**Background**
Meat packers still load sealed packs into crates by hand at the end of the line, in chilled halls that are foamed and hosed every night. They need a guarded picking cell in which two four-axis delta robots take packs from one belt conveyor and fill crates on a second, parallel one. We expect to sell 25 cells a year. We are a food-machinery builder with machining, welding and sheet-metal shops. Our suppliers cover castings, mouldings, plastics fabrication, surface treatment, electronics and drives.

**Goals**
- Load 150 packs a minute with both robots together.
- Carry 1 kg at each tool, besides its gripper.
- Handle packs up to 180 × 120 × 40 mm, arriving lengthwise, and lay them at any angle anywhere in the crate.
- Let one person open either long side for cleaning, with no more than 150 N.
- Keep the works cost to €90,000.

**Constraints**
- Packs arrive at 850 mm above the floor and end in the cell. Crates pass through at 650 mm, in the same direction. The two lanes are 552 mm apart, centre to centre.
- Crates are 400 × 300 × 150 mm, with the 300 mm side across the belt.
- The cell may be 2.7 m wide when shut and 6 m long with its belts. Nothing may rise above 2.7 m, even when opened. There is an aisle of 1.8 m on each side.
- Mass: 1,500 kg at most. The floor falls by up to 2 % in any direction.
- Supply: 400 V three-phase, 7 kW, and air at 6 bar. Protection: IP65.
- Safety distances to ISO 13857. Crates must run in and out, and packs in, without a gate being opened.

## Design

**What 75 packs a minute ask of one robot**

Each robot has 0.8 s a cycle, so 0.4 s each way. Crossing 552 mm with equal acceleration and braking takes 4 × 0.552 / 0.4² = 14 m/s². Lifting out and lowering use part of that time, so I size for 30 m/s². Pack, gripper, platform and half the forearms come to about 3.7 kg.

The pack belt runs at 0.6 m/s. At 150 packs a minute that is a pitch of 240 mm, which leaves 60 mm between packs.

**Robots in line, not side by side**

A delta robot's elbows sweep a circle of 155 + 405 = 560 mm radius. Side by side, with these circles kept clear of each other, the robots would stand 1,120 mm apart, each 560 mm off the middle. The far edge of the crate would then be about 1,000 mm from one of them, which an 825 mm forearm cannot reach.

So the robots stand one behind the other, 1,355 mm apart, over both lanes. The crate lane is 295 mm left of the middle and the pack lane 257 mm right. The crate's far edge is then 445 mm from the robot's centre. For the bottom layer there, the opposite arm points 78° down, inside its 90°. The forearm leans asin(445/825) = 33° sideways, and its ball joints allow 47°.

**Shoulder torque**

If one arm took the whole load at full lever, it would need 3.7 × (30 + 10) × 0.405 = 60 N·m. The motor's rotor, with about 2.2 × 10⁻⁴ kg·m², adds 0.00022 × 32² × 30 / 0.405 = 17 N·m through the gearing. A 3.2 N·m servo and a 32:1 reducer give 96 N·m rated and 290 N·m peak after the gears' losses. The reducer is rated at 130 N·m and 300 N·m peak, and its preloaded output bearings carry the arm. The brake holds 4.5 × 32 = 144 N·m, against 15 N·m of hanging load plus the arm.

The upper arm is a titanium tube of 36 × 2 mm. At peak torque the tube sees 290 × 280/405 = 200 N·m where it leaves its sleeve, or 116 MPa, where titanium grade 2 yields at 275 MPa. Stainless steel of the same section would weigh 1.8 times as much. The tube is bonded into a 44 mm sleeve, so no weld lies at its root, where it bends most.

**Drives that can be hosed**

A standard motor under a shroud would trap dirt and heat. I put bare motor kits into sealed aluminium housings with upright ring fins, which drain and can be rinsed. I estimate 3.5 W/K for housing, cap and bracket together, so the 155 W at the rated point give a rise of 44 K.

**No open grease over the meat**

The forearms are titanium tubes with acetal-lined sockets on polished steel balls. A silicone ring at each end pulls a pair of rods together, so they come off by hand for washing.

A telescopic shaft from above could turn the gripper, but its sliding joint would hang over the packs. Instead a small servo with a 16:1 reducer rides on the platform. Half a turn in 0.35 s takes 103 rad/s². Pack, gripper and rotor have about 0.006 kg·m², so that needs 0.6 N·m, and the drive gives 4.6 N·m. The price is about a kilogram more to accelerate, and two cables to carry down an arm.

**A frame without hidden corners**

Closed box sections can take in water through a pinhole in a weld. The portal is therefore made of open 304 profiles, folded from 4 mm sheet, with robot beams of 6 mm that are open below. The feet travel 30 mm in and 40 mm out. A 2 % fall across the feet's 2,966 mm diagonal needs 59 mm. Notches in the frame let the spindles rise.

The cabinets fill the rear third of each side, electrics left and air right, so the cell needs no floor space for a separate cabinet.

**Keeping arms out while product runs in**

The pack tunnel's opening is 82 mm high, for which ISO 13857 asks 850 mm to the hazard. The robot can come right up to the tunnel's inner end. A tunnel that stopped at the window would be 650 mm long, which is too short, so it runs on 300 mm inside. Clear strips close it from below. From its lower lip, 919 mm remain, less 46 mm that the gripper can turn in under the roof: 873 mm. This shortens the front robot's picking window.

The lower panels close to 18 mm round the crate conveyor. The pack tunnel is clear, and a camera above it finds the packs through its roof.

**Doors that lift**

A side-hung door 1.7 m long would block the aisle at floor level. These doors hinge at the eaves and turn up by 90°. Two gas springs hold an open door with 2 × 2,500 N × 0.118 m = 590 N·m, against about 500 N·m of weight. At 4 °C they still give about 560 N·m. One spring has a locking tube in case the gas is lost.

**Belts**

Both belts are white modular belts on polyethylene strips. Drum motors drive them from inside the loop, so no gearmotor hangs outside to be cleaned. Strips over the edges of the crate belt leave 346 mm for the 300 mm crates.

**What 25 cells and €90,000 allow**

The drive housing is one of the most repeated large machined parts, at 150 a year. If a die-casting tool costs €30,000, that is €200 a housing in the first year, and the bores must still be machined. So housings are turned. Sheet is laser cut and folded. Tunnels are bent hot from flat PET-G, so they need no moulds. This asks for constant bend radii and straight bends. Motor kits, reducers, brakes, encoders, drum motors, belts, gas springs and controls are bought.

**Cables, assembly and service**

Motor cables run from the left cabinet over the robot beams to a plug on each drive. The cables of axis 4 and the vacuum hose are clamped under the robot's head and clipped to arms and forearms, with slack loops at the joints.

The portal is welded first and levelled. Each robot is built on a stand, carried in through a door opening and hoisted to its beam. The conveyors slide in from the front, and then the panels close round them. Controls, doors, panes and tunnels follow. A drive's cap comes off before its leads are unplugged, and the wrist motor lifts off its reducer.

**Check against the brief**

- 150 packs a minute: to be tested. The torque is there on paper, but the 0.8 s still has to be added up with lifting, lowering and switching the vacuum.
- 1 kg payload: covered by the torque sum, 77 of 96 N·m; to be tested at speed. Whether two 40 mm cups hold a wet pack at 30 m/s² has to be worked out from its film's friction.
- Packs and crates: both pass their tunnels, 40 mm under 82 mm and 150 mm under 295 mm, and the crate's far edge is within reach. Laying packs anywhere in the crate is missed. The vacuum hose's loop hangs 152 mm below the wrist balls and 165 mm to the left, so at the bottom layer it meets the crate's left wall even from the crate's middle. It has to be tied higher. Axis 4 turns 180° each way, enough for any angle, but the new loop must be laid out to follow it.
- Lanes: met, at 850 and 650 mm, 552 mm apart.
- Width: met, 2,446 mm over the door handles.
- Length: met, 5,430 mm.
- Height: met, 2,188 mm shut and 2,419 mm with a door open.
- Aisles: met. An open door reaches 1.6 m out.
- Mass: estimated at 1,200 kg, though the pieces as drawn add up to about 1,320 kg; to be weighed.
- Floor: met, 59 mm of the feet's 70 mm travel.
- Doors: the force is estimated at 130 N at most; to be tested. They open only the front 1.7 m of each side, so the rear robot must be cleaned from there, past the cabinets. Does that do for the buyer, or must the cabinets move off the sides?
- 7 kW: to be measured. All motors at their rated point give 6.6 kW at their shafts, before losses, so the limit holds only if the real duty is lighter. Its mean power must be calculated first, and the drives limited if it is too high.
- Air at 6 bar: met by the choice of equipment.
- IP65: to be tested.
- Nightly foam: open. Strongly alkaline foam attacks the parts of anodised aluminium, polycarbonate and PET-G. The buyer must name the foam; if it is of that kind, these parts need a resistant coating or another material.
- ISO 13857: at the pack tunnel, met for the bare gripper, with 23 mm to spare, but missed with a thin pack held. The pack can turn in by half its diagonal less the stem's radius, 108 − 6 = 102 mm, which leaves 817 mm. So the tunnel and its strips must run 360 mm inside, not 300: that gives 877 mm, enough for a pack held up to 27 mm off centre, but shortens the picking window again. The crate tunnels are 295 mm high inside, and the gap above the floor is 165 mm. Both are beyond the 120 mm that the table covers, so they need their own risk assessment. Each crate tunnel needs a light curtain that stops the robots for anything but a crate. On a floor that falls by 2 %, the gap at the lowest foot is at least 165 − 30 + 59 = 194 mm, and over 180 mm a whole body fits through. So it needs a skirt, light enough for the doors' gas springs, and the reach that is left to robots and belts has to be worked out.
- Cost: not costed; this must be done before release. Turned housings, folded sheet and bent tunnels serve it.

Other weak spots: the drives' cooling is calculated, not measured. Only software keeps the robots off panes and tunnels. Both must hold a blow from a loaded gripper at full speed; this has to be tested. No sensor detects a person inside; the stops behind the posts also release the door locks. Each door needs a slide for the cleaner's own padlock that keeps it from locking, and so the robots from starting.

I haven't drawn these changes into the model below. I hold back its release for the pack tunnel, light curtains, floor gap, blow test, padlock slides and hose, for the sums on cycle, grip, power and cost, and for the buyer's answers on the doors and the foam.

design.py (build123d, millimetres) builds the pieces and their assembly, and ends with product, the parts list, where each made piece names the folder of its shop programs. Its other words: bodies: what moves as one, the first standing still; joins: how the copies of a body hold; joints: a tree, each at 0 in the pose drawn; stops: copies that meet at the end of a range; loops: pins that close a linkage; couples: gears, screws, belts and cables; cables: drawn only; order: each copy with the way it comes from, and how far; show: about six seconds of the product at work; yearly: how many are made in a year; spec: the ratings, loads, sizes and flows of such a product; drives: what moves each axis; tools: tool points with their payload; tolerances: datums, sizes and fits that matter, by piece. Part 1 of 5:

FILE: design.py
"""Twin delta picking cell: a welded stainless portal, two four-axis delta robots and two belt conveyors.
x runs across the belts, y along them from the front face, z up from the floor."""

import math
from contextlib import contextmanager

from build123d import *


# ---- Cell ----
MODULE = 1355
LENGTH = 2 * MODULE
HALF_WIDTH, HALF_BODY = 1195, 850
BOTTOM, WINDOW_SILL, FASCIA_EDGE, RIDGE = 165, 840, 1636, 2188
ROOF_SLOPE = 5
SKIN, SHEET, PLATE, HEAVY = 2, 3, 4, 6  # sheet thicknesses
JOURNAL = 0.003  # how much the radius of a journal is over that of its bearing: k5
SEAM, CLINCH_HOLE, STANDOFF_HOLE, SEAL_WASHER = 1, 6.4, 7.1, 1

# ---- Portal ----
PORTAL_FACE = HALF_BODY - PLATE  # inner face of the posts and cabinet walls
FRAME_FRONT = SKIN + PLATE
FRAME_FOOT = BOTTOM + HEAVY
POST_DEPTH, POST_FLANGE, POST_LIP, POST_TOP = 180, 80, 40, 2040
POST_SLOTS, POST_SLOT_Y, POST_SLOT_WIDTH = ((955, 1080), (1135, 1280), (1450, 1560)), 75, 90
SILL_TOP, SILL_FLANGE = 380, 60
BED_LEVEL, CROSS_BEAM_FLANGE, CROSS_BEAM_YS = 480, 60, (150, 1010, 1870, 2320)
FOOT_X, FOOT_Y, FOOT_BOSS_LENGTH = 850, 140, 35
FOOT_THREAD, FOOT_HOLE, FOOT_NOTCH = (90, 190), 22, (26, 226)
HOOD_BOTTOM, HOOD_FLANGE = 1715, 45
HOOD_WINDOW_Y, HOOD_WINDOW_Z = 2300, 1850
ROOF_SCREW_X, ROOF_SCREW_YS = 818, (-560, 0, 560)
STIFFENER_X, STIFFENER_LENGTH = 195, 460
FASCIA_FLANGE = 25
BEAM_LEVEL, BEAM_WIDTH, BEAM_HEIGHT, BEAM_SHIFT = 1942, 200, 100, 10
BEAM_TOP, BEAM_POST = BEAM_LEVEL + BEAM_HEIGHT, (30, 6)  # the posts' diameter and wall
TIE_X, TIE_HEIGHT = 130, 85  # the ties keep the open beams from twisting
TRAY_LEVEL, TRAY_WIDTH, TRAY_START, TRAY_LENGTH = 1745, 110, 330, 1880
TRAY_DRAINS = range(-800, 801, 400)
CAMERA_SIZE, CAMERA_PLUG, CAMERA_PLACE, CAMERA_SCREWS = (56, 56, 100), 30, (65, 1770), (-25, 25)  # over the narrow belt, behind the fascia

# ---- End walls ----
PANE, PANE_HOLE = 6, 10  # wide holes, so that the panes can grow
PANEL_SEAM_X, PANEL_SEAM_Z, INSERT_EDGE = 25, 470, 610
WIDE_GATE, NARROW_GATE, NARROW_GATE_BOTTOM, LEFT_SEAM_X = (-552, -34), (112, 402), 672, -590
GATE_GAP, GATE_STEP = 18, 684  # the panels close in round the conveyors, under their flanges: a slot of 20 or less needs 120 to the robots (ISO 13857)
LEFT_SCREWS = [(-765, z) for z in (295, 440, 737)]
MIDDLE_SCREWS, GATE_STRIP_SCREWS = [(x, z) for x in (-20, -420) for z in (290, 440)], [(-20, 492), (-20, 737)]
RIGHT_SCREWS = [(60, 290), (60, 440), (420, 290), (420, 440), *((765, z) for z in (295, 440, 737))]
INSERT_SCREWS = [(60, 492), (420, 492), (558, 492), (81, 737), (433, 737)]
LUG_REACH, SILL_LUG_REACH, LUG_WIDTH, ANGLE = 22, 36, 16, 30
SIDE_HOLDER_ZS, TOP_HOLDER_XS, SILL_HOLDER_Z = (963, 1238, 1513), (-597, -267, 267, 597), 862
FRONT_HOLDER_XS, REAR_HOLDER_XS = (-727, PANEL_SEAM_X, 564, 727), (-727, -564, 727)
TUNNEL_WALL, TUNNEL_HOLE = 8, 8.5
WIDE_TUNNEL = dict(centre=-273, width=546, top=953, bottom=730, length=1075, inside=0)
NARROW_TUNNEL = dict(centre=257, width=416, top=940, bottom=815, length=650, inside=300)  # it runs on through the pane, to keep an arm from the robot (ISO 13857)
TUNNEL_SCREW_RISE, TUNNEL_SCREW_END, STAY_D = 18, 130, 14
FILLER_SCREW_Z, FILLER_GAP = 712, 2  # clear strips shut the wide tunnels down to the conveyor; water leaves by the gap
FILLER_SCREW_YS, FILLER_HOLE, FILLER_WINDOW, FILLER_NOTCH = (-490, -205, 80), 6.6, (24, 50), (35, 8)  # the narrow tunnel's strips lie under the conveyor's flanges
TUNNEL_BEND, TUNNEL_PLAY = 12, 2  # the inside radius

# ---- Doors and cabinets ----
DOOR_EDGE, DOOR_TOP, DOOR_LENGTH = 860, 2111, 1700
DOOR_INSIDE = DOOR_LENGTH - SKIN - SHEET
KNEE, FLANK_SLOPE, CROWN_RADIUS = 872, 3.5, 135
STRIP, CORNER_STRIP, STRIP_END, STRIP_BLOCK = 11, 10, 1885, 1915
CHEEK_FLANGE, STILE_WIDTH, STILE_HEAD = 26, 65, 1760
PANE_INSET, DOOR_PANE_LENGTH, DOOR_SCREW_YS = 14, 1676, (-780, -250, 250, 780)
RAIL, LOWER_RAIL_ZS, UPPER_RAILS = 40, (190, 845), (30, 985)  # upper rails: along the flank from the knee
HANDLE_YS, HANDLE_SEAT, STRAP = DOOR_SCREW_YS[1:3], 24, (50, 626, 2)  # on the rail at the knee
HINGE, SPRING_FOOT, SPRING_HEAD, RIB_YS = (884, 2080), (892, 1676), (890, 1956), (300, 1400)
HINGE_PLATE, HINGE_GAP, HINGE_PIN, HINGE_EAR, HINGE_WEB, BUSH_D = 8, 3, 10, 13, 19, 12
HINGE_HALF, HINGE_HOLE = 1.5 * HINGE_PLATE + HINGE_GAP, HINGE_PIN + 0.2
DOOR_TUBE, DOOR_TUBE_D = (1000, 2020), 50  # carries the door's weight from both ends to the ribs
RIB_EARTH, HOOD_EARTH_Y, HOOD_EARTH_Z = (940, 2000), 380, 1990
DOOR_SWING = 90
BUFFER_Y, BUFFER_Z = 16, 300
DAMPER_Y, DAMPER_Z, DAMPER_REACH, DAMPER_LUG, LOCK_GAP = 1675, 837, 46, (50, 5), 0.5
RAIL_FACE = HALF_WIDTH - PANE_INSET - PANE - SHEET
LOCK_ZS = {1: 965, -1: 1045}
LOCK_GLAND_X, LOCK_GLAND_PITCH = 985, 32
CABINET_FRONT, CABINET_INSET, CABINET_FLOOR = 1716, 15, 860
CABINET_REAR = LENGTH - FRAME_FRONT
CABINET_MIDDLE, CABINET_ROOM = (CABINET_FRONT + CABINET_REAR) / 2, CABINET_REAR - CABINET_FRONT - 2 * SKIN
LID_CENTRE, LID_SIZE, LID_RIM = 505, (920, 960), 32
LID_SCREWS = [(u * 222, v * 232) for u in range(-2, 3) for v in range(-2, 3) if 2 in (abs(u), abs(v))]
LID_PINS, LID_HANDLES, LID_HANDLE_FEET = [(s * 333, 464) for s in (-1, 1)], [(s * 280, -150) for s in (-1, 1)], [(0, -60), (0, 60)]
LID_GASKET, LID_GAP = 6, 4  # the sponge is squeezed by a third, until the lid seats on its standoffs
COOLER_YS, COOLER_Z, COOLER_SIZE = (2020, 2390), 1068, (230, 265)
COOLER_DEPTH, COOLER_RIM, WRIST_SUPPLY, WRIST_SUPPLY_Y = 76, 21, (110, 130, 125), sum(COOLER_YS) / 2
COOLER_SCREWS = [(u * 105, v * 122) for u in (-1, 1) for v in (-1, 1)]
SOCKETS = {-1: [(1790, 1350), (1960, 1350), (2255, 1340), (1815, 1302), (2285, 1302)], 1: [(1900, 1396)]}
VENT_YS, VENT_ZS = range(1900, 2560, 110), range(600, 820, 40)
GEAR_PLATE, GEAR_PLATE_Z, GEAR_PLATE_SIZE, GEAR_PLATE_GAP = 5, 1590, (820, 340), 20
EARTH_SCREWS, WALL_EARTHS, LOCK_WASHER = ((-280, -150), (-255, -150), (-230, -150)), ((2570, 1000), (2600, 1000)), 0.6
GEAR_PLATE_SCREWS = [(u * 395, v * 155) for u in (-1, 1) for v in (-1, 1)]
SPACER_D, SPACER_THREAD, WELD_PAD, DRAIN = 14, (6, 10), (40, 20, 8), (1010, -300)  # gear and earths are screwed to welded spacers and pads, so that no screw pierces the wall
ENTRY_HOLES = [(u * 20, v * 20) for v in (-0.5, 0.5) for u in range(-3, 4)]
ENTRY_SCREWS, ENTRY_OPENING = [(u * 84, v * 18) for u in (-1, 1) for v in (-1, 1)], (144, 44)
FLOOR_ENTRY, PLINTH_PORT, PORT_D = (1040, 2520), (2520, 520), 70
PANEL_X, STOP_Z, SWITCH_Z, SCREEN_Z = 1000, 1290, 1120, 1570
SCREEN_SCREWS = [(u * 90, v * 120) for u in (-1, 1) for v in (-1, 1)]
STATION_Z, STATION_OPENING, STATION_SCREWS = 800, (96, 46), [(-60, 0), (60, 0)]  # stop and reset beside each door
STOP_BOX, STOP_LEAD, ESCAPE_STOP, POST_CLEAT_ZS = (40, 80, 26), (12, 40, 14), (888, 1200), (600, 950)  # a stop inside each door, behind the post
# Switchgear: width, height, depth and place on the gear plate
SWITCHGEAR = {
    -1: {"Mains filter": (55, 200, 85, [-372]), "Circuit breaker": (54, 90, 75, [-312]), "Contactor": (45, 90, 95, [-258, -208]), "Branch breaker": (54, 90, 75, [-153]), "Belt inverter": (68, 130, 135, [-86, -13]),
         "Power supply": (60, 130, 125, [56]), "Electronic fuse": (42, 110, 115, [112]), "Safety controller": (68, 110, 115, [172]), "Motion controller": (190, 110, 95, [306])},
    1: {"Air service unit": (130, 190, 75, [-250]), "Remote input module": (68, 110, 70, [-355])},
}
SERVO_DRIVE, SERVO_DRIVE_SHIFT = (90, 190, 170), 48
EJECTOR, EJECTOR_X = (40, 130, 90), 450  # under the robot beam, to keep the vacuum hose short

# ---- Robots ----
ROBOT_YS = {"front": 500, "rear": 500 + MODULE}
TOOL_PLACES = {"front": (242, 515, 1132), "rear": (-237, 1972, 1148)}
ARM_ANGLES = (90, 210, 330)
SHOULDER_LEVEL, SHOULDER_RADIUS, WRIST_RADIUS = 1810, 155, 67
ARM_REACH, ARM_DROP, FOREARM = 404, 25, 825
SHOULDER_RANGE, SHOULDER_RATIO, WRIST_RATIO = (-40, 90), 32, 16
ARM_D, ARM_WALL, ARM_ROOT, ELBOW_PLATE, ELBOW_SPIGOT = 36, 2, 27, 14, 4
ARM_DROOP = math.degrees(math.atan2(ARM_DROP, ARM_REACH))
SLEEVE_D, SLEEVE_END, SLEEVE_TAPER, SLEEVE_FLOOR = 44, 125, 15, 3
BALL_D, BALL_PITCH, STUD_NECK, STUD_REACH, STUD_THREAD = 16, 80, 7, 16, 12
ROD_D, ROD_WALL, ROD_OFFSET = 14, 1, 3
SOCKET_D, SOCKET_WIDTH, SOCKET_LENGTH, SOCKET_STEP, LINER_D, LINER_WIDTH, RETAINER_PLACE = 25, 7.5, 40, 20, 19, 6, 32
YOKE_HEIGHT, YOKE_HALF, YOKE_TIP, YOKE_TAIL, YOKE_THROAT, YOKE_GROOVE = 8, 16, 24, BALL_PITCH / 2 - 1, 19.2, (5, 2)  # from the pin; the groove's width and depth
YOKE_HOLE, YOKE_PIN, PIN_BUSH, BAND_CORD = 2.95, 28, 4.5, 5.2
YOKE_GUIDE_Y, YOKE_GUIDE_SEAT, YOKE_GUIDE_HOLE = 10.6, 10, (3.1, 19)  # a guide pin is pressed into one leg, and slides in the other yoke's
LINER_LIP, LIP_D, LIP_ROOT, LINER_PRESS, LINER_PLAY, LINER_DRAIN = 1.4, 17.6, 0.6, 0.06, 0.06, 11.5
CLIP_GRIP, CLIP_WIDTH, CLIP_WALL, HOSE_CLIP_SCREW = 0.5, 10, 3, 11
ARM_CLIP_PLACES, ARM_CLIP_WALL, ARM_CLIP_SCREW = (135, 260), 8, 21
CABLE_EYE, HOSE_EYE, CLIP_EYES = (5.6, 4), (9.6, 6), (9, 22, 35)  # diameter and slit, 0.4 tight on cable and hose; places from the tube's skin
HEAD_CLAMP, HEAD_CLAMP_EYES, HEAD_CLAMP_SCREWS = (104, 16), (-20, -7, 12), [(-44, 0), (44, 0)]
ALL_EYES = (CABLE_EYE, CABLE_EYE, HOSE_EYE)

# Shoulder drive, measured along its axis from the reducer's output face
OUTPUT_FACE = 28  # from the arm's middle plane
BRACKET_FACE, BRACKET_BACK, BRACKET_RADIUS, BRACKET_TOP = 2, 22, 68, 108
SEAL_D, SEAL_SEAT, REDUCER_PILOT, REDUCER_FLANGE, FLANGE_BACK, REDUCER_BACK = 80, 12, 90, 118, 30, 94
HOUSING_D, HOUSING_COLLAR, HOUSING_END, STATOR_D, STATOR_FRONT, STATOR_LENGTH = 114, 130, 188, 90, 114, 60
FRONT_BEARING, REAR_BEARING, SHIELD_BACK, BRAKE_BACK, BOARD_LEVEL, CAP_END = 99, 182, 200, 232, 252, 305
SHIELD_FLANGE, CAP_FLANGE, CAP_D, CAP_FLOOR = 6, 10, 95, 10
STATOR_SEAT, FRONT_SEAT = STATOR_D - 0.09, 34.98  # the stator is still tight in the aluminium at 90 C; the bearing's seat is N7
FIN_D, FIN, FIN_ROOT, FIN_ZS = 180, 3, 3, [*range(61, 74, 12), *range(97, 182, 12)]  # one is left out for the clamp screw's plug
LEAD_HOLE, BOARD_PLUGS = (0, -40), ((18, 15), (-18, 15))
BRAKE_PILOT, ENCODER_PILOT, PILOT_DEPTH, SHAFT_END, DISC_THREAD = 30, 30, 2, 238, (4, 10.5)
REDUCER_THREAD, CAP_THREAD, SOCKET_THREAD = (5, 15), (4, 11), (3, 6.5)
CLAMP_SCREW, CLAMP_PLUG = (9.8, 6.5, 87), 12  # the head of the screw in the reducer's clamp hub, and the thread of the hole that it is reached through
SOCKET_RISE, SOCKET_REACH, PLUG_LENGTH = 20, 30, 60
SOCKET_FLANGE, SOCKET_HOLE, SOCKET_SCREWS = (38, 3), 20, [(u * 15, v * 15) for u in (-1, 1) for v in (-1, 1)]
STATOR_PLUG, ENCODER_PLUG, PLUG_ENTRY, ENCODER_PORT = (14, 10, 20), (10, 4, 12), 8, (0, 13, 9.5)  # both plugs pass the socket's hole
STATOR_SOCKET, STATOR_SOCKET_Y, STATOR_SOCKET_SCREWS = (17, 13, 18), -35, [(-13, -29), (13, -29)]
HEAD_PLATE, HEAD_REACH, HEAD_TIP, HEAD_BORE = 12, 228, 65, 70
HEAD_RELIEF, HEAD_CORNERS = 28, (20, 8, 5, 20)  # how far each tip is cut back over its arm; the radii round a tip
HEAD_BOLTS = [(u * 120, BEAM_SHIFT + v * 60) for u in (-1, 1) for v in (-1, 1)]
BRACKET_BOLTS, BRACKET_DOWELS, DOWEL_SLIP, BRACKET_TAIL = (-54, -12, 54), (-34, 34), 6.1, 122
STOP_LEVERS, STOP_MARGIN = (69, 100), 3  # where the stops meet the arm, so many degrees past each end of the range
STOP_D, STOP_LENGTH, STOP_COLLAR, STOP_SPIGOT, STOP_SEAT, STOP_THREAD, BUFFER_D = 28, 45, 3, 26, 16, 14, 50
ARM_STOPS = [tuple(Vector(lever, s * (SLEEVE_D + BUFFER_D) / 2).rotate(Axis.Z, limit + s * STOP_MARGIN - ARM_DROOP))[:2] for s, lever, limit in zip((-1, 1), STOP_LEVERS, SHOULDER_RANGE)]

# Platform and axis 4, measured up from the plane of the wrist balls
PLATFORM_HALF, NOSE_D, NOSE_END, NOSE_CONE, TOOL_FACE = 7, 54, -19, 6, -30
WRIST_SIDE, WRIST_BORE, WRIST_TOP, WRIST_SHIELD_TOP, WRIST_LID_TOP = 60, 50, 73, 76, 96
WRIST_SPIGOT, WRIST_REDUCER_TOP, WRIST_WEB, WRIST_STATOR, WRIST_SHAFT_END, WRIST_CEILING, LEAD_IN = 4, 36, (37, 44), (46, 68), 81, 91, 0.5
TOOL_BEARINGS, TOOL_BEARING_WIDTH, TOOL_BEARING_SEAT, WRIST_BEARINGS, WRIST_BEARING_SEAT = (-13, 1), 7, 31.99, (39, 69), 12.99
TOOL_SHAFT, TOOL_SHAFT_END, TOOL_PILOT_DEPTH, TOOL_SEAL, TOOL_PASSAGE, CIRCLIP_GROOVE = 20, 12, 7, (22, 35, 5), 29, (19, 1.3)
WRIST_SCREWS = [(u * 23, v * 23) for u in (-1, 1) for v in (-1, 1)]
WRIST_SOCKETS, WRIST_PLUG_SEAT, WRIST_PLUG_LENGTH = [(-9, 15), (9, 15)], 4, 32
WRIST_ENCODER_SCREWS, WRIST_ENCODER_PILOT, WRIST_DISC_THREAD = [(-15, 0), (15, 0)], 18, (3, 6.5)
RING_SEAT, RING_LEAD_IN, FLOATING_SEAT, SHIELD_PASSAGE, SHIELD_LEAD_HOLE = (52.4, 1.8), 0.3, (13, 5.3), 10, 6  # seats: diameter and depth
STEM_D, STEM_LENGTH, STEM_SEAT, BLOCK_SIZE, CUP_X, CUP_HEIGHT, GRIPPER_PLATE = 12, 77, 13, (66, 42, 30), 22, 26, (90, 70, 5)
BLOCK_TOP = TOOL_FACE - STEM_LENGTH + STEM_SEAT
AIRWAY_DEPTH, AIRWAY_PLUG, INSERT_D, INSERT_LENGTH, CUP_BORE = 19.5, 12, 9, 8, 6.8
TENON_WIDTH, TENON_PLAY, TENON_SCREWS, TENON_THREAD, KEY_HOLE = 13, 0.06, [(0, -12), (0, 12)], (5, 8), 7
TENON_CHEEK = (TENON_WIDTH - TENON_PLAY) / 2
LIMITER_D, LIMITER_GRIP, LIMITER_HEAD, LIMITER_POCKET = 8, 5, (12, 1), 13

# ---- Conveyors ----
BELT, BELT_PITCH, BELT_GAP, WRAP = 10, 25.4, 3, 52
WIDE = dict(centre=-295, width=420, top=650, middle=1235, shaft=2595, rows=421, side=(BED_LEVEL, 690), flange=22, strips=(-180, 0, 180), sprocket=100, bars=range(50, 2451, 240), rollers=(225, 635, 1200, 1520, 2420), feet=1085)
NARROW = dict(centre=257, width=196, top=850, middle=1010, shaft=1552, rows=257, side=(680, 852), flange=55, strips=(-75, 75), sprocket=40, bars=range(50, 1401, 270), rollers=(470, 975), feet=860)
# The return rollers stand close over the beams and gates. Each belt stores its growth where it hangs free, in spans of 900 and more: with 100 of sag there,
# the wide one holds 85 mm and the narrow one 50, and both stay 9 or more clear of beams and gates. A wash at 40 K more takes 57 and 35
SIDE_FOOT, SIDE_BOLT = 35, 22
DRUM_D, SPROCKET_TEETH, SPROCKET_WIDTH, SPROCKET_RIM, TOOTH = 80, 14, 12, 8, 5
SPROCKET_BORE, SPROCKET_SCREW_Z = DRUM_D - 0.08, (SPROCKET_WIDTH + SPROCKET_RIM) / 2
AXLE_D, AXLE_STUB, TENSION_PLACE, TENSION_BLOCK, TENSION_SCREW_Z = 20, 28, 42, (25, 20, 56), 20
DRUM_SHAFT, DRUM_KEY, KEEPER, NIP_GAP, NIP_GUARD = 25, (12, 3), 8, 5, 70
CROSS_BAR, WEAR_STRIP, STRIP_RAMP, STRIP_SINK = 8, (20, 15), 30, 11
RETURN_ROLLER, ROLLER_BORE, ROLLER_AXLE = 40, 13, 12.5
NOSE_RADIUS, NOSE_CENTRE, NOSE_CREASE = 55, (65, 47), 10
COVER_LUG, COVER_SCREW_END, DISCHARGE_WRAP = 20, 30, 75
CLEAT, CLEAT_LENGTH = (16, 30), 20
CLEATS = {"wide": [*((y, 600) for y in range(-800, 2201, 600)), (2850, 581), (3300, 581)], "narrow": [(y, 764) for y in range(-250, 2301, 500)]}
GUIDE_START, GUIDE_LENGTH, GUIDE_WIDTH, GUIDE_HEIGHT = -400, 2820, 85, 26
HOLD_DOWN, HOLD_DOWN_STARTS = (40, 650), {"wide": -1340, "narrow": -400}
STAND_LENGTH = 290
BELT_STOPS = {"wide": (-1, 610, (-1080, 3600)), "narrow": (1, 770, (-280,))}  # side, height and places
EYE_YS, BRACKET_PITCH, EYE_REACH, EYE_SCREWS = {"wide": (-1130, -480, 1900), "narrow": (-450, 2470)}, 24, 14, [(-10, 31), (10, 31)]
EYE_LENS = -15  # from the screws: the beam runs 18 above the narrow belt
EYE_LEAD = 90


def ring_of(count, circle, start=0):
    return [(circle / 2 * math.cos(a), circle / 2 * math.sin(a)) for a in (math.radians(start + 360 * k / count) for k in range(count))]


HUB_DOWEL, *OUTPUT_THREADS = ring_of(8, 50, 180)  # ISO 9409-1-50: the pin and seven M6, 45 deg apart
HUB_SCREWS = OUTPUT_THREADS[:3] + OUTPUT_THREADS[4:]  # the hub covers the thread beside the arm's sleeve
REDUCER_SCREWS, CAP_SCREWS, BRAKE_SCREWS = ring_of(6, 109, 30), ring_of(4, 103, 45), ring_of(4, 60, 45)
ENCODER_SCREWS, BOARD_SCREWS = ring_of(2, 46, 90), ring_of(2, 58)
BRAKE_BACK_SCREWS = ENCODER_SCREWS + BOARD_SCREWS + STATOR_SOCKET_SCREWS
TOOL_SCREWS, TOOL_DOWEL = ring_of(4, 31.5, 45), (0, -15.75)  # ISO 9409-1-31.5-4-M5
WRIST_REDUCER_SCREWS, CARRIER_SCREWS, CARRIER_DOWEL, CARRIER_SLIP = ring_of(3, 40, 90), ring_of(3, 12), (-6, 0), 4.02
REDUCER_DOWELS, REDUCER_DOWEL_DEPTH, DOWEL_SLOT = ring_of(2, 104), 7, (8, 6.04)  # the pilot centres the reducer; its dowels stand in radial slots and take only torque
PITCH = {3: 0.5, 4: 0.7, 5: 0.8, 6: 1, 8: 1.25, 10: 1.5, 12: 1.75, 16: 2, 20: 2.5}
CLEAR = {3: 3.4, 4: 4.5, 5: 5.5, 6: 6.6, 8: 9, 10: 11, 12: 13.5}
X, Y, Z = Vector(1, 0, 0), Vector(0, 1, 0), Vector(0, 0, 1)


# ---- Sketch and feature helpers ----
def outline(corners):
    """A face from corners (x, y); a third number rounds the corner, or chamfers it if negative."""
    points, runs, edges = [Vector(c[0], c[1]) for c in corners], [], []
    for k, (corner, p) in enumerate(zip(corners, points)):
        back, on = (points[k - 1] - p).normalized(), (points[(k + 1) % len(points)] - p).normalized()
        r, half = corner[2] if len(corner) > 2 else 0, math.radians(back.get_angle(on)) / 2
        if r > 0:
            runs.append((p + back * (r / math.tan(half)), p + (back + on).normalized() * (r / math.sin(half) - r), p + on * (r / math.tan(half))))
        else:
            runs.append((p - back * r, p - on * r) if r else (p,))
    for a, b in zip(runs, runs[1:] + runs[:1]):
        if len(a) > 1:
            edges.append(Edge.make_three_point_arc(*a) if len(a) == 3 else Edge.make_line(*a))
        if (b[0] - a[-1]).length > 1e-6:
            edges.append(Edge.make_line(a[-1], b[0]))
    face = Face(Wire(edges))
    return face if face.normal_at().Z > 0 else -face


def folded(line, t):
    """The section of a sheet that lies to the left of a line; it is bent with an inside radius t, or the point's third number."""
    points = [Vector(c[0], c[1]) for c in line]
    lefts = [Z.cross((b - a).normalized()) for a, b in zip(points, points[1:])]
    near, far = [], []
    for k, (c, p) in enumerate(zip(line, points)):
        a, b = lefts[max(k - 1, 0)], lefts[min(k, len(lefts) - 1)]
        q, turn, r = p + (a + b) * (t / (1 + a.dot(b))), a.cross(b).Z, c[2] if len(c) > 2 else t
        near.append((p.X, p.Y, 0 if abs(turn) < 1e-9 else r + t * (turn > 0)))
        far.append((q.X, q.Y, 0 if abs(turn) < 1e-9 else r + t * (turn < 0)))
    return outline(near + far[::-1])


def oblong(width, height, radius=0, at=(0, 0)):
    return outline([(at[0] + u * width / 2, at[1] + v * height / 2, radius) for u, v in ((-1, -1), (1, -1), (1, 1), (-1, 1))])


def spanning(x0, x1, y0, y1, radius=0):
    return oblong(abs(x1 - x0), abs(y1 - y0), radius, ((x0 + x1) / 2, (y0 + y1) / 2))


def along_x(face, x0, x1, mode=Mode.ADD):
    """Extrudes a sketch drawn in y and z."""
    extrude(Pos(x0, 0, 0) * (Plane.YZ * face), x1 - x0, dir=X, mode=mode)


def along_y(face, y0, y1, mode=Mode.ADD):
    """Extrudes a sketch drawn in x and z."""
    extrude(Pos(0, y0, 0) * (Plane.XZ * face), y1 - y0, dir=Y, mode=mode)


def along_z(face, z0, z1, mode=Mode.ADD):
    extrude(Pos(0, 0, z0) * face, z1 - z0, dir=Z, mode=mode)


def turn(profile, at=Location(), mode=Mode.ADD):
    """Revolves corners (radius, z) about z."""
    revolve(at * (Plane.XZ * outline(profile)), Axis(at.position, Plane(at).z_dir), mode=mode)


def sleeve(inside, outside, z0, z1, edge=0):
    """The profile of a ring between two diameters."""
    return [(inside / 2, z0), (outside / 2, z0, -edge), (outside / 2, z1, -edge), (inside / 2, z1)]


def holes(points, way, d, depth, mode=Mode.SUBTRACT):
    with Locations(*[Plane(p, z_dir=way) for p in points]):
        Cylinder(d / 2, depth, align=(Align.CENTER, Align.CENTER, Align.MIN), mode=mode)


def studs(points, way, d, length):
    holes(points, way, d, length, Mode.ADD)


def lead_in(d, z, into):
    """The chamfer at the mouth of a bore on the z axis; into: 1 if the bore runs upward."""
    turn([(0, z), (d / 2 + LEAD_IN, z), (d / 2, z + into * LEAD_IN), (0, z + into * LEAD_IN)], mode=Mode.SUBTRACT)


def tapped(points, way, d, depth):
    """Blind threads, with the core hole three pitches deeper."""
    holes(points, way, d, depth)
    holes(points, way, core_drill(d), depth + 3 * PITCH[d])


def core_drill(d):
    return round(d - PITCH[d] + 0.01, 1)


def level(points, z):
    return [(x, y, z) for x, y in points]


def facing(points, y):
    return [(x, y, z) for x, z in points]


def sideways(points, x):
    return [(x, y, z) for y, z in points]


def flat_sided(d, flat):
    """A round section with one flat, that far from its centre."""
    y = math.sqrt(d * d / 4 - flat * flat)
    return Face(Wire([Edge.make_three_point_arc((flat, y), (-d / 2, 0), (flat, -y)), Edge.make_line((flat, -y), (flat, y))]))


def angle_section(leg, wall):
    return outline([(0, 0), (leg, 0), (leg, wall), (wall, wall), (wall, leg), (0, leg)])


def hexagon(across):
    return outline(ring_of(6, across / math.cos(math.radians(30))))


def slope(degrees):
    return math.tan(math.radians(degrees))


def roof_under(x):
    return RIDGE - SKIN / math.cos(math.radians(ROOF_SLOPE)) - abs(x) * slope(ROOF_SLOPE)


def fascia_under(x):
    return FASCIA_EDGE + (HALF_BODY - abs(x)) * slope(ROOF_SLOPE)


def flank(z, inset=0):
    """The point at height z on the tapered side of the doors, or on a line that far inside it."""
    return HALF_WIDTH - (z - KNEE) * slope(FLANK_SLOPE) - inset / math.cos(math.radians(FLANK_SLOPE)), z


def crown(x, inset=0):
    return x, DOOR_TOP - (x - DOOR_EDGE) * slope(ROOF_SLOPE) - inset / math.cos(math.radians(ROOF_SLOPE))


def corner(inset=0):
    """Where crown and flank meet, with the radius there."""
    z = crown(flank(0, inset)[0], inset)[1] / (1 - slope(ROOF_SLOPE) * slope(FLANK_SLOPE))
    return *flank(z, inset), CROWN_RADIUS - inset


def knee(inset=0):
    return HALF_WIDTH - inset, KNEE - inset * slope(FLANK_SLOPE / 2)


def flank_plane(distance, inset, y=0):
    """A plane on the tapered side, that far up from the knee: x along the cell, y up the slope, z outward."""
    out = Vector(math.cos(math.radians(FLANK_SLOPE)), 0, math.sin(math.radians(FLANK_SLOPE)))
    return Plane(Vector(HALF_WIDTH, y, KNEE) + out.cross(Y) * distance - out * inset, Y, out)


# ---- Portal: folded open profiles, TIG welded; it is too long for the bath, so its seams are pickled and passivated with paste ----
def foot_notch(y):
    width, top = FOOT_NOTCH
    along_x(spanning(y - width / 2, y + width / 2, BOTTOM, top, 4), PORTAL_FACE, HALF_BODY, Mode.SUBTRACT)


def make_post():
    with BuildPart() as post:
        out = HALF_BODY + POST_FLANGE
        along_z(folded([(out, POST_DEPTH - POST_LIP), (out, POST_DEPTH), (PORTAL_FACE, POST_DEPTH), (PORTAL_FACE, FRAME_FRONT)], PLATE), FRAME_FOOT, POST_TOP)
        for low, high in POST_SLOTS:
            along_x(oblong(POST_SLOT_WIDTH, high - low, 20, (POST_SLOT_Y, (low + high) / 2)), PORTAL_FACE, HALF_BODY, Mode.SUBTRACT)
        holes([(HALF_BODY, BUFFER_Y, BUFFER_Z)], -X, 5, PLATE)
        foot_notch(FOOT_Y)
    return post.part


def make_left_post():
    return mirror(make_post(), Plane.YZ)


def make_sill():
    with BuildPart() as sill:
        half = MODULE - FRAME_FRONT
        along_y(folded([(-SILL_FLANGE, FRAME_FOOT), (0, FRAME_FOOT), (0, SILL_TOP), (-SILL_FLANGE, SILL_TOP)], PLATE), -half, half)
        for s in (-1, 1):  # room for the feet's spindles; the channel drains here
            along_x(spanning(s * (MODULE - FOOT_Y - FOOT_NOTCH[0] / 2), s * MODULE, BOTTOM, FOOT_NOTCH[1], 4), -SILL_FLANGE, 0, Mode.SUBTRACT)
    return sill.part


def side_bolts(belt):
    return [belt["centre"] + s * (inner(belt) + SIDE_BOLT) for s in (-1, 1)]


def channel(height):
    half = CROSS_BEAM_FLANGE / 2
    return folded([(-half, 0), (half, 0), (half, height), (-half, height)], PLATE)


def make_cross_beam():
    with BuildPart() as beam:
        along_x(channel(BED_LEVEL - SILL_TOP), -PORTAL_FACE + 10, PORTAL_FACE - 10)
        holes([(x, 0, BED_LEVEL - SILL_TOP) for x in side_bolts(WIDE)], -Z, CLEAR[10], PLATE)  # wide, so that the conveyor can be aligned
    return beam.part


def make_conveyor_stand():
    with BuildPart() as stand:
        height = NARROW["side"][0] - BED_LEVEL
        along_x(channel(height), -STAND_LENGTH / 2, STAND_LENGTH / 2)
        holes([(x - NARROW["centre"], 0, height) for x in side_bolts(NARROW)], -Z, CLEAR[10], PLATE)
    return stand.part


def make_foot_plate():
    with BuildPart() as plate:
        along_z(oblong(100, 80, 10), 0, HEAVY)
        holes([(0, 0, 0)], Z, FOOT_HOLE, HEAVY)
    return plate.part


def make_foot_boss():
    with BuildPart() as boss:
        turn(sleeve(20, 34, -FOOT_BOSS_LENGTH, 0, 1))  # tapped M20
    return boss.part


def make_bulkhead():
    with BuildPart() as wall:
        gates = [(NARROW_GATE, NARROW_GATE_BOTTOM), (WIDE_GATE, PANEL_SEAM_Z)]
        top = [c for (left, right), z in gates for c in ((right, WINDOW_SILL), (right, z, 6), (left, z, 6), (left, WINDOW_SILL))]
        along_y(outline([(-HALF_BODY, BOTTOM), (HALF_BODY, BOTTOM), (HALF_BODY, WINDOW_SILL), *top, (-HALF_BODY, WINDOW_SILL)]), 0, PLATE)
        for left, right in ((-720, -470), (-370, -70), (110, 370), (470, 720)):
            along_y(spanning(left, right, 230, 400, 25), 0, PLATE, Mode.SUBTRACT)
        holes(facing(LEFT_SCREWS + MIDDLE_SCREWS + GATE_STRIP_SCREWS + RIGHT_SCREWS + INSERT_SCREWS, 0), Y, 5, PLATE)
    return wall.part


def make_hood_side():
    with BuildPart() as side:
        half, tip = MODULE - SKIN, PORTAL_FACE - HOOD_FLANGE
        along_y(folded([(PORTAL_FACE, HOOD_BOTTOM), (PORTAL_FACE, roof_under(PORTAL_FACE)), (tip, roof_under(tip))], PLATE), -half, half)
        for s in (-1, 1):
            along_x(oblong(240, 100, 20, (s * (HOOD_WINDOW_Y - MODULE), HOOD_WINDOW_Z)), PORTAL_FACE - PLATE, PORTAL_FACE, Mode.SUBTRACT)
            holes([(PORTAL_FACE, s * (HOOD_EARTH_Y - MODULE), HOOD_EARTH_Z)], -X, 5, PLATE)
        holes([(ROOF_SCREW_X, s * MODULE / 2 + y, roof_under(ROOF_SCREW_X)) for s in (-1, 1) for y in ROOF_SCREW_YS], -roof_normal(1), 5, PLATE)
    return side.part


def roof_normal(side):
    return Vector(side * slope(ROOF_SLOPE), 0, 1).normalized()


def make_robot_beam():
    """Open below, so that nothing stands in it and a hose reaches all of it."""
    with BuildPart() as beam:
        a, b, end = BEAM_SHIFT - BEAM_WIDTH / 2, BEAM_SHIFT + BEAM_WIDTH / 2, PORTAL_FACE - PLATE
        along_x(folded([(b, 0), (b, BEAM_HEIGHT, 9), (a, BEAM_HEIGHT, 9), (a, 0)], HEAVY), -end, end)
        for points, d in ((HEAD_BOLTS, CLEAR[12]), ([(0, 0)], PORT_D), ([(EJECTOR_X + x, 0) for _, x in unit_screws(EJECTOR[1])], 5)):
            holes(level(points, BEAM_HEIGHT), -Z, d, HEAVY)
    return beam.part


def make_beam_tie():
    with BuildPart() as tie:
        along_x(spanning(BEAM_WIDTH / 2, MODULE - BEAM_WIDTH / 2, BEAM_HEIGHT - TIE_HEIGHT, BEAM_HEIGHT), -HEAVY / 2, HEAVY / 2)
    return tie.part


def beam_post_length():
    return BEAM_TOP - HEAVY - SHOULDER_LEVEL - BRACKET_TOP - HEAD_PLATE


def make_beam_post():
    with BuildPart() as post:
        d, wall = BEAM_POST
        turn(sleeve(d - 2 * wall, d, -beam_post_length(), 0))
    return post.part


def make_rafter():
    with BuildPart() as rafter:
        end, step = PORTAL_FACE - PLATE, PORTAL_FACE - HOOD_FLANGE - 4
        half = [(end, BEAM_LEVEL + 70), (end, roof_under(end) - 14), (step, roof_under(end) - 14), (step, roof_under(step))]
        along_y(outline([*half, (0, roof_under(0)), *((-x, z) for x, z in half[::-1]), (0, roof_under(0) - 100)]), -PLATE / 2, PLATE / 2)
    return rafter.part


def make_cable_tray():
    with BuildPart() as tray:
        along_y(folded([(-TRAY_WIDTH, 40), (-TRAY_WIDTH, 0), (0, 0), (0, 40)], SKIN), -TRAY_LENGTH / 2, TRAY_LENGTH / 2)
        along_z(Sketch([oblong(TRAY_WIDTH - 30, 20, 10, (-TRAY_WIDTH / 2, y)) for y in TRAY_DRAINS]), 0, SKIN, Mode.SUBTRACT)
    return tray.part


def make_fascia():
    with BuildPart() as fascia:
        edge = [(-HALF_BODY, roof_under(HALF_BODY)), (-HALF_BODY, FASCIA_EDGE), (0, fascia_under(0)), (HALF_BODY, FASCIA_EDGE), (HALF_BODY, roof_under(HALF_BODY))]
        along_y(outline([*edge, (0, roof_under(0))]), 0, SKIN)
        for s in (-1, 1):  # the lower edge is folded back on each side of the gable, between reliefs
            run = Vector(s, 0, -slope(ROOF_SLOPE)).normalized()
            start, length = Plane(Vector(0, 0, fascia_under(0)) + run * 4, Y, Y.cross(roof_normal(s))), HALF_BODY - 14
            extrude(start.offset(-2 * s) * spanning(-1, SKIN + 1, -1, 2 * SKIN + 1), length + 4, dir=run, mode=Mode.SUBTRACT)
            extrude(start * folded([(0, 2 * SKIN + 1), (0, 0), (FASCIA_FLANGE, 0)], SKIN), length, dir=run)
    return fascia.part


def make_fascia_stiffener():
    with BuildPart() as stiffener:
        along_z(angle_section(ANGLE, PLATE), 0, STIFFENER_LENGTH)
    return stiffener.part


def make_camera_bracket():
    with BuildPart() as bracket:
        root = SKIN - CAMERA_PLACE[0]
        along_x(outline([(root, -40), (20, -40, 8), (20, 40, 8), (root, 40)]), -PLATE, 0)
        holes([(0, 0, z) for z in CAMERA_SCREWS], -X, CLEAR[5], PLATE)
    return bracket.part


def make_roof():
    """The seam between the two roofs lies over the rafter, and is filled with food-grade silicone."""
    with BuildPart() as roof:
        half = (MODULE - SEAM) / 2
        along_y(folded([(-HALF_BODY, roof_under(HALF_BODY)), (0, roof_under(0)), (HALF_BODY, roof_under(HALF_BODY))], SKIN), -half, half)
        for s in (-1, 1):
            holes([(s * ROOF_SCREW_X, y, roof_under(ROOF_SCREW_X)) for y in ROOF_SCREW_YS], roof_normal(s), CLEAR[6], SKIN)
    return roof.part


# ---- End walls ----
def panel(corners, screws):
    with BuildPart() as sheet:
        along_y(outline(corners), 0, SKIN)
        holes(facing(screws, 0), Y, CLEAR[5], SKIN)
    return sheet.part


def gate_edge(belt, side):
    return belt["centre"] + side * (inner(belt) + SHEET + GATE_GAP)


def gate_tongue(belt, z):
    """It rises between a conveyor's webs toward the returning belt; from right to left."""
    (left, right), top = (belt["centre"] + s * (inner(belt) - 5) for s in (-1, 1)), shaft_level(belt) - WRAP - BELT - GATE_GAP
    return [(right, z, 3), (right, top, 6), (left, top, 6), (left, z, 3)]


def make_left_panel():
    edge, gate, low = LEFT_SEAM_X, gate_edge(WIDE, -1), PANEL_SEAM_Z + SEAM
    tongue = [(edge, low), (gate, low), (gate, GATE_STEP, 6), (edge, GATE_STEP, 6)]
    return panel([(-HALF_BODY, BOTTOM), (edge, BOTTOM), *tongue, (edge, WINDOW_SILL), (-HALF_BODY, WINDOW_SILL, 3)], LEFT_SCREWS)


def make_middle_panel():
    left = LEFT_SEAM_X + SEAM
    return panel([(left, BOTTOM), (PANEL_SEAM_X, BOTTOM), (PANEL_SEAM_X, PANEL_SEAM_Z), *gate_tongue(WIDE, PANEL_SEAM_Z), (left, PANEL_SEAM_Z)], MIDDLE_SCREWS)


def make_gate_strip():
    edge, gate, low = WIDE_GATE[1], gate_edge(WIDE, 1), PANEL_SEAM_Z + SEAM
    return panel([(gate, low), (PANEL_SEAM_X, low), (PANEL_SEAM_X, WINDOW_SILL), (edge, WINDOW_SILL), (edge, GATE_STEP, 6), (gate, GATE_STEP, 6)], GATE_STRIP_SCREWS)


def make_right_panel():
    left = PANEL_SEAM_X + SEAM
    return panel([(left, BOTTOM), (HALF_BODY, BOTTOM), (HALF_BODY, WINDOW_SILL, 3), (INSERT_EDGE, WINDOW_SILL), (INSERT_EDGE, PANEL_SEAM_Z), (left, PANEL_SEAM_Z)], RIGHT_SCREWS)


def insert_panel(gate):
    left, right, low = PANEL_SEAM_X + SEAM, INSERT_EDGE - SEAM, PANEL_SEAM_Z + SEAM
    return panel([(left, low), (right, low), (right, WINDOW_SILL), *gate, (left, WINDOW_SILL)], INSERT_SCREWS)


def make_gate_panel():
    left, right = (gate_edge(NARROW, s) for s in (-1, 1))
    return insert_panel([(right, WINDOW_SILL), (right, NARROW_GATE_BOTTOM, 6), *gate_tongue(NARROW, NARROW_GATE_BOTTOM), (left, NARROW_GATE_BOTTOM, 6), (left, WINDOW_SILL)])


def make_blank_panel():
    return insert_panel([])


def pane_holders(sill_xs):
    """Each screw of an end pane, and the way in which its lug runs to the frame."""
    sides = [(Vector(s * (PORTAL_FACE - LUG_REACH), 0, z), X * s) for s in (-1, 1) for z in SIDE_HOLDER_ZS]
    top = [(Vector(x, 0, fascia_under(x)) - (up := roof_normal(math.copysign(1, x))) * LUG_REACH, up) for x in TOP_HOLDER_XS]
    return sides + top + [(Vector(x, 0, SILL_HOLDER_Z), -Z) for x in sill_xs]


def end_pane(tunnels, sill_xs):
    with BuildPart() as pane:
        edge, low, gates = PORTAL_FACE - 2, WINDOW_SILL + 2, []
        for t in tunnels:
            margin, radius = (TUNNEL_PLAY, TUNNEL_BEND + TUNNEL_WALL + TUNNEL_PLAY) if t["inside"] else (-TUNNEL_WALL, 10)
            left, right, top = t["centre"] - t["width"] / 2 - margin, t["centre"] + t["width"] / 2 + margin, t["top"] + margin
            gates += [(left, low), (left, top, radius), (right, top, radius), (right, low)]
        along_y(outline([(-edge, low, 5), *gates, (edge, low, 5), (edge, fascia_under(edge) - 3, 5), (0, fascia_under(0) - 3), (-edge, fascia_under(edge) - 3, 5)]), 0, PANE)
        holes([p for p, _ in pane_holders(sill_xs)], Y, PANE_HOLE, PANE)
    return pane.part


def make_front_pane():
    return end_pane([WIDE_TUNNEL, NARROW_TUNNEL], FRONT_HOLDER_XS)


def make_rear_pane():
    return end_pane([WIDE_TUNNEL], REAR_HOLDER_XS)


def make_pane_lug():
    with BuildPart() as tab:
        along_y(angle_section(ANGLE, PLATE), -LUG_WIDTH / 2, LUG_WIDTH / 2)
        holes([(0, 0, LUG_REACH)], X, 6, PLATE)
    return tab.part


def make_sill_lug():
    with BuildPart() as tab:
        r = LUG_WIDTH / 2
        along_z(outline([(SILL_LUG_REACH, -r), (SILL_LUG_REACH, r), (-r, r, r), (-r, -r, r)]), -HEAVY, 0)
        holes([(0, 0, 0)], -Z, 6, HEAVY)
    return tab.part


def narrow_filler_level():
    return NARROW["side"][1] - SHEET - PANE


def tunnel(t):
    with BuildPart() as guard:
        half, screws = t["width"] / 2, t["length"] / 2 - TUNNEL_SCREW_END
        along_y(folded([(half, t["bottom"]), (half, t["top"], TUNNEL_BEND), (-half, t["top"], TUNNEL_BEND), (-half, t["bottom"])], TUNNEL_WALL), -t["length"] / 2, t["length"] / 2 + t["inside"])
        if t["inside"]:  # its legs step up over the window's sill
            along_x(spanning(t["length"] / 2, t["length"] + t["inside"], BOTTOM, narrow_filler_level(), TUNNEL_WALL / 2), -half, half, Mode.SUBTRACT)
        holes([(-half, s * screws, t["bottom"] + TUNNEL_SCREW_RISE) for s in (-1, 1)], X, TUNNEL_HOLE, t["width"])
    return guard.part


def make_wide_tunnel():
    return tunnel(WIDE_TUNNEL)


def make_narrow_tunnel():
    return tunnel(NARROW_TUNNEL)

def tunnel_filler(side):
    """It hangs on the tunnel's brackets, from whose face x runs outward. On the right it reaches in under them to the conveyor's flange."""
    with BuildPart() as filler:
        half, top, low = WIDE_TUNNEL["length"] / 2, WIDE_TUNNEL["bottom"] - FILLER_GAP, GATE_STEP - 1
        reach = flange_screw(WIDE) + tunnel_reach(side) - inner(WIDE) - WIDE["flange"] - FILLER_GAP
        along_y(folded([(-reach, low)] * (side > 0) + [(PANE, low), (PANE, top)], PANE), -half, half)
        holes([(0, s * (half - TUNNEL_SCREW_END), FILLER_SCREW_Z) for s in (-1, 1)], X, TUNNEL_HOLE, PANE)
    return filler.part


def make_flat_tunnel_filler():
    return tunnel_filler(-1)


def make_angled_tunnel_filler():
    return tunnel_filler(1)


def make_narrow_tunnel_filler():
    """It shuts the narrow tunnel from below, from the conveyor's nose to the tunnel's inner end. The left one is turned over."""
    with BuildPart() as filler:
        x, edge, eye = flange_screw(NARROW), NARROW_TUNNEL["width"] / 2 - TUNNEL_WALL - FILLER_GAP, EYE_YS["narrow"][0]
        nose, (deep, wide) = NARROW["middle"] - NARROW["shaft"] - cover_line(NARROW)[1][0], FILLER_NOTCH
        along_z(spanning(inner(NARROW) + 2 * SHEET + SEAM, edge, nose, NARROW_TUNNEL["inside"] - SEAM, PANE), -PANE / 2, PANE / 2)
        along_z(oblong(*FILLER_WINDOW, PANE, (x, eye)), -PANE / 2, PANE / 2, Mode.SUBTRACT)  # for the sensor bracket's nuts
        along_z(oblong(2 * deep, wide, wide / 2, (edge, eye - EYE_LEAD)), -PANE / 2, PANE / 2, Mode.SUBTRACT)
        holes([(x, y, -PANE / 2) for y in FILLER_SCREW_YS], Z, FILLER_HOLE, PANE)
    return filler.part


# ---- Doors: drawn for the right side ----
def door_edge():
    """The outer edge of a cheek, from the bottom up; it is set back under the corner strip."""
    return [(HALF_WIDTH, BOTTOM, 4), knee(), flank(STRIP_END), flank(STRIP_END, 2 * STRIP), flank(STRIP_BLOCK, 2 * STRIP), flank(STRIP_BLOCK, STRIP), corner(STRIP)]


def make_door_cheek():
    with BuildPart() as cheek:
        root, top = DOOR_EDGE + 2 * SKIN + 1, crown(DOOR_EDGE + 2 * SKIN + 1, STRIP)
        along_y(outline([(root, BOTTOM), *door_edge(), top]), 0, SKIN)
        along_z(folded([(DOOR_EDGE, CHEEK_FLANGE), (DOOR_EDGE, 0), (root, 0)], SKIN), BOTTOM, top[1])
    return cheek.part


def make_left_door_cheek():
    return mirror(make_door_cheek(), Plane.YZ)


def lock_face(side):
    """Where the lock and its counterplate meet."""
    return round(flank(LOCK_ZS[side], STILE_WIDTH)[0]) - 10


def door_stile(side):
    with BuildPart() as stile:
        inner_edge = [crown(DOOR_EDGE, STRIP), (DOOR_EDGE, STILE_HEAD + 130, 10), (*flank(STILE_HEAD, STILE_WIDTH), 60), knee(STILE_WIDTH), (HALF_WIDTH - STILE_WIDTH, BOTTOM, 4)]
        along_y(outline([*door_edge(), *inner_edge]), -SHEET, 0)
        holes([(lock_face(side) + 24, 0, LOCK_ZS[side] + z) for z in (-25, 25)], -Y, 5, SHEET)
    return stile.part


def make_right_door_stile():
    return door_stile(1)


def make_left_door_stile():
    return mirror(door_stile(-1), Plane.YZ)


def make_corner_strip():
    with BuildPart() as strip:
        inside = [*door_edge()[3:], crown(DOOR_EDGE, STRIP)]
        along_y(outline([flank(STRIP_END), *inside, (*crown(DOOR_EDGE), 10), corner()]), -CORNER_STRIP / 2, CORNER_STRIP / 2)
    return strip.part


def make_door_top():
    with BuildPart() as top:
        half, (x, z, r) = DOOR_INSIDE / 2, corner(STRIP)
        along_y(folded([flank(STRIP_BLOCK, STRIP), (x, z, r - SKIN), crown(DOOR_EDGE + 6, STRIP)], SKIN), -half, half)
        for s in (-1, 1):  # the hinge plates pass through these notches
            along_z(oblong(2 * (HINGE[0] + 20 - DOOR_EDGE), 2 * (HINGE_HALF + 4), 0, (DOOR_EDGE, s * (DOOR_LENGTH / 2 - RIB_YS[0]))), HINGE[1], DOOR_TOP, Mode.SUBTRACT)
    return top.part


def make_door_rail():
    with BuildPart() as rail:
        along_x(angle_section(RAIL, SHEET), -DOOR_INSIDE / 2, DOOR_INSIDE / 2)
        holes([(y, RAIL / 2, 0) for y in DOOR_SCREW_YS], Z, 6, SHEET)
    return rail.part


def make_door_rib():
    with BuildPart() as rib:
        under, edge, half, (x, z) = STRIP + SKIN, HINGE[0] - 16, HINGE_PLATE / 2, SPRING_HEAD
        ear = [(edge, HINGE[1] - 16), (x - HINGE_EAR, z - HINGE_EAR - 1, HINGE_EAR), (1060, z - HINGE_EAR - 1, 40)]
        along_y(outline([(*crown(edge, under), 6), *ear, flank(STRIP_BLOCK, 50), flank(STRIP_BLOCK, under), corner(under)]), -half, half)
        for points, d in (([DOOR_TUBE], DOOR_TUBE_D + 0.2), ([HINGE, SPRING_HEAD], BUSH_D), ([RIB_EARTH], 5)):
            holes(facing(points, -half), Y, d, HINGE_PLATE)
    return rib.part


def make_door_tube():
    with BuildPart() as tube:
        turn(sleeve(DOOR_TUBE_D - 2 * SKIN, DOOR_TUBE_D, -DOOR_INSIDE / 2, DOOR_INSIDE / 2))
    return tube.part


def make_hinge_plate():
    """A pair carries the hinge and the foot of its gas spring, so that the spring's force stays in them."""
    with BuildPart() as plate:
        (x, top), (foot_x, foot), r, web = HINGE, SPRING_FOOT, HINGE_EAR, PORTAL_FACE + HINGE_WEB
        ears = [(foot_x + r, foot - 2 * r, r - 1), (foot_x + r, foot + r, r - 1), (web, foot + r, 5), (web, top - 50, 20), (x + r, top - 9, r - 1), (x + r, top + r, r - 1)]
        along_y(outline([(PORTAL_FACE, top + r), (PORTAL_FACE, foot - 2 * r, r), *ears]), -HINGE_PLATE / 2, HINGE_PLATE / 2)
        holes(facing([HINGE, SPRING_FOOT], -HINGE_PLATE / 2), Y, HINGE_HOLE, HINGE_PLATE)
    return plate.part


def make_damper_lug():
    """Its level leg is welded to the cabinet in line with the floor."""
    with BuildPart() as lug:
        half = CABINET_FRONT - DAMPER_Y
        along_y(angle_section(*DAMPER_LUG), -half, half)
        holes([(0, 0, CABINET_FLOOR - DAMPER_Z)], X, 20, DAMPER_LUG[1])  # tapped M20 x 1.5
    return lug.part


def door_pane(low, high, rails):
    with BuildPart() as pane:
        along_z(spanning(-DOOR_PANE_LENGTH / 2, DOOR_PANE_LENGTH / 2, low, high, 6), -PANE, 0)
        holes([(y, r, 0) for y in DOOR_SCREW_YS for r in rails], -Z, PANE_HOLE, PANE)
    return pane.part


def make_upper_door_pane():
    return door_pane(2, STRIP_BLOCK - KNEE - 2, UPPER_RAILS)


def make_lower_door_pane():
    return door_pane(BOTTOM, KNEE - 2, LOWER_RAIL_ZS)


# ---- Cabinets: the left holds the electrics, the right the air supply; drawn for the right side ----
def cabinet_wall(side):
    with BuildPart() as wall:
        top = crown(HALF_BODY, CABINET_INSET)[1]
        along_x(spanning(CABINET_FRONT, CABINET_REAR, FRAME_FOOT, top), PORTAL_FACE, HALF_BODY)
        along_x(oblong(*ENTRY_OPENING, 6, (HOOD_WINDOW_Y, HOOD_WINDOW_Z)), PORTAL_FACE, HALF_BODY, Mode.SUBTRACT)
        holes([(PORTAL_FACE, HOOD_WINDOW_Y + y, HOOD_WINDOW_Z + z) for y, z in ENTRY_SCREWS], X, 5, PLATE)
        foot_notch(LENGTH - FOOT_Y)
        holes(sideways(SOCKETS[side], PORTAL_FACE), X, 20, PLATE)
        holes(sideways([PLINTH_PORT], PORTAL_FACE), X, PORT_D, PLATE)
        if side < 0:
            for y in COOLER_YS:
                along_x(oblong(COOLER_SIZE[0] - 40, COOLER_SIZE[1] - 40, 6, (y, COOLER_Z)), PORTAL_FACE, HALF_BODY, Mode.SUBTRACT)
                holes([(PORTAL_FACE, y + u, COOLER_Z + v) for u, v in COOLER_SCREWS], X, CLEAR[5], PLATE)
            along_x(Sketch([oblong(70, 14, 7, (y, z)) for y in VENT_YS for z in VENT_ZS]), PORTAL_FACE, HALF_BODY, Mode.SUBTRACT)
    return wall.part


def make_right_cabinet_wall():
    return cabinet_wall(1)


def make_left_cabinet_wall():
    return mirror(cabinet_wall(-1), Plane.YZ)


def cabinet_end(side, drilled):
    with BuildPart() as end:
        i = CABINET_INSET
        along_y(outline([(HALF_BODY, FRAME_FOOT), (HALF_WIDTH - i, FRAME_FOOT, 4), knee(i), corner(i), crown(HALF_BODY, i)]), 0, SKIN)
        for points, d in drilled:
            holes(facing(points, 0), Y, d, SKIN)
    return end.part if side > 0 else mirror(end.part, Plane.YZ)


def lock_screws(side):
    return [(lock_face(side) - 30, LOCK_ZS[side] + z) for z in (-38, 38)]


def lock_glands(side):
    return [(LOCK_GLAND_X, LOCK_ZS[side] + s * LOCK_GLAND_PITCH / 2) for s in (-1, 1)]


def make_right_cabinet_front():
    return cabinet_end(1, [(lock_screws(1), CLINCH_HOLE), (lock_glands(1), 10)])


def make_left_cabinet_front():
    return cabinet_end(-1, [(lock_screws(-1), CLINCH_HOLE), (lock_glands(-1), 10)])


def make_right_cabinet_back():
    return cabinet_end(1, [([(PANEL_X, STOP_Z)], 22.5)])


def make_left_cabinet_back():
    screws = [(PANEL_X + x, SCREEN_Z + z) for x, z in SCREEN_SCREWS]
    return cabinet_end(-1, [([(PANEL_X, STOP_Z), (PANEL_X, SWITCH_Z)], 22.5), ([(PANEL_X, SCREEN_Z)], 40), (screws, CLEAR[5])])


def make_cabinet_top():
    with BuildPart() as top:
        x, z, r = corner(CABINET_INSET)
        along_y(folded([flank(STRIP_BLOCK, CABINET_INSET), (x, z, r - SKIN), crown(HALF_BODY + 0.2, CABINET_INSET)], SKIN), -CABINET_ROOM / 2, CABINET_ROOM / 2)
    return top.part


def make_cabinet_skin():
    with BuildPart() as skin:
        i, lid = CABINET_INSET, flank_plane(LID_CENTRE, CABINET_INSET)
        along_y(folded([(HALF_WIDTH - i, FRAME_FOOT), knee(i), flank(STRIP_BLOCK, i)], SKIN), -CABINET_ROOM / 2, CABINET_ROOM / 2)
        extrude(lid * oblong(LID_SIZE[0] - 2 * LID_RIM, LID_SIZE[1] - 2 * LID_RIM, 20), -SKIN, mode=Mode.SUBTRACT)
        holes([lid.from_local_coords(p) for p in LID_SCREWS], -lid.z_dir, STANDOFF_HOLE, SKIN)
        holes([lid.from_local_coords(p) for p in LID_PINS], -lid.z_dir, 6, SKIN)
        along_x(oblong(*STATION_OPENING, 6, (0, STATION_Z)), HALF_WIDTH - i - SKIN, HALF_WIDTH - i, Mode.SUBTRACT)
        holes([(HALF_WIDTH - i, y, STATION_Z + z) for y, z in STATION_SCREWS], -X, CLINCH_HOLE, SKIN)
    return skin.part


def make_cabinet_floor():
    with BuildPart() as floor:
        x, y = FLOOR_ENTRY[0], FLOOR_ENTRY[1] - CABINET_MIDDLE
        along_z(spanning(HALF_BODY, HALF_WIDTH - CABINET_INSET - SKIN, -CABINET_ROOM / 2, CABINET_ROOM / 2), -PLATE, 0)
        along_z(oblong(*ENTRY_OPENING, 6, (x, y)), -PLATE, 0, Mode.SUBTRACT)
        holes([(x + u, y + v, 0) for u, v in ENTRY_SCREWS], -Z, 5, PLATE)
        holes(level([DRAIN], 0), -Z, 12, PLATE)  # tapped M12 x 1
    return floor.part


def make_cabinet_lid():
    with BuildPart() as lid:
        along_z(oblong(*LID_SIZE, 12), 0, SKIN)
        holes(level(LID_SCREWS, 0), Z, CLEAR[5], SKIN)
        holes(level(LID_PINS, 0), Z, CLEAR[6], SKIN)
    return lid.part


def make_lid_gasket():
    with BuildPart() as gasket:
        along_z(oblong(*LID_SIZE, 12), 0, LID_GASKET)
        along_z(oblong(LID_SIZE[0] - 2 * LID_RIM, LID_SIZE[1] - 2 * LID_RIM, 20), 0, LID_GASKET, Mode.SUBTRACT)
        holes(level(LID_SCREWS, 0), Z, STANDOFF_HOLE, LID_GASKET)
        holes(level(LID_PINS, 0), Z, 6, LID_GASKET)
    return gasket.part


def make_plate_spacer():
    with BuildPart() as spacer:
        turn(sleeve(0, SPACER_D, -GEAR_PLATE_GAP, 0))
        tapped([(0, 0, 0)], -Z, *SPACER_THREAD)
    return spacer.part


def make_weld_pad():
    with BuildPart() as pad:
        long, wide, thick = WELD_PAD
        along_z(oblong(long, wide, 4), -thick, 0)
        holes([(0, 0, 0)], -Z, 5, thick)
    return pad.part
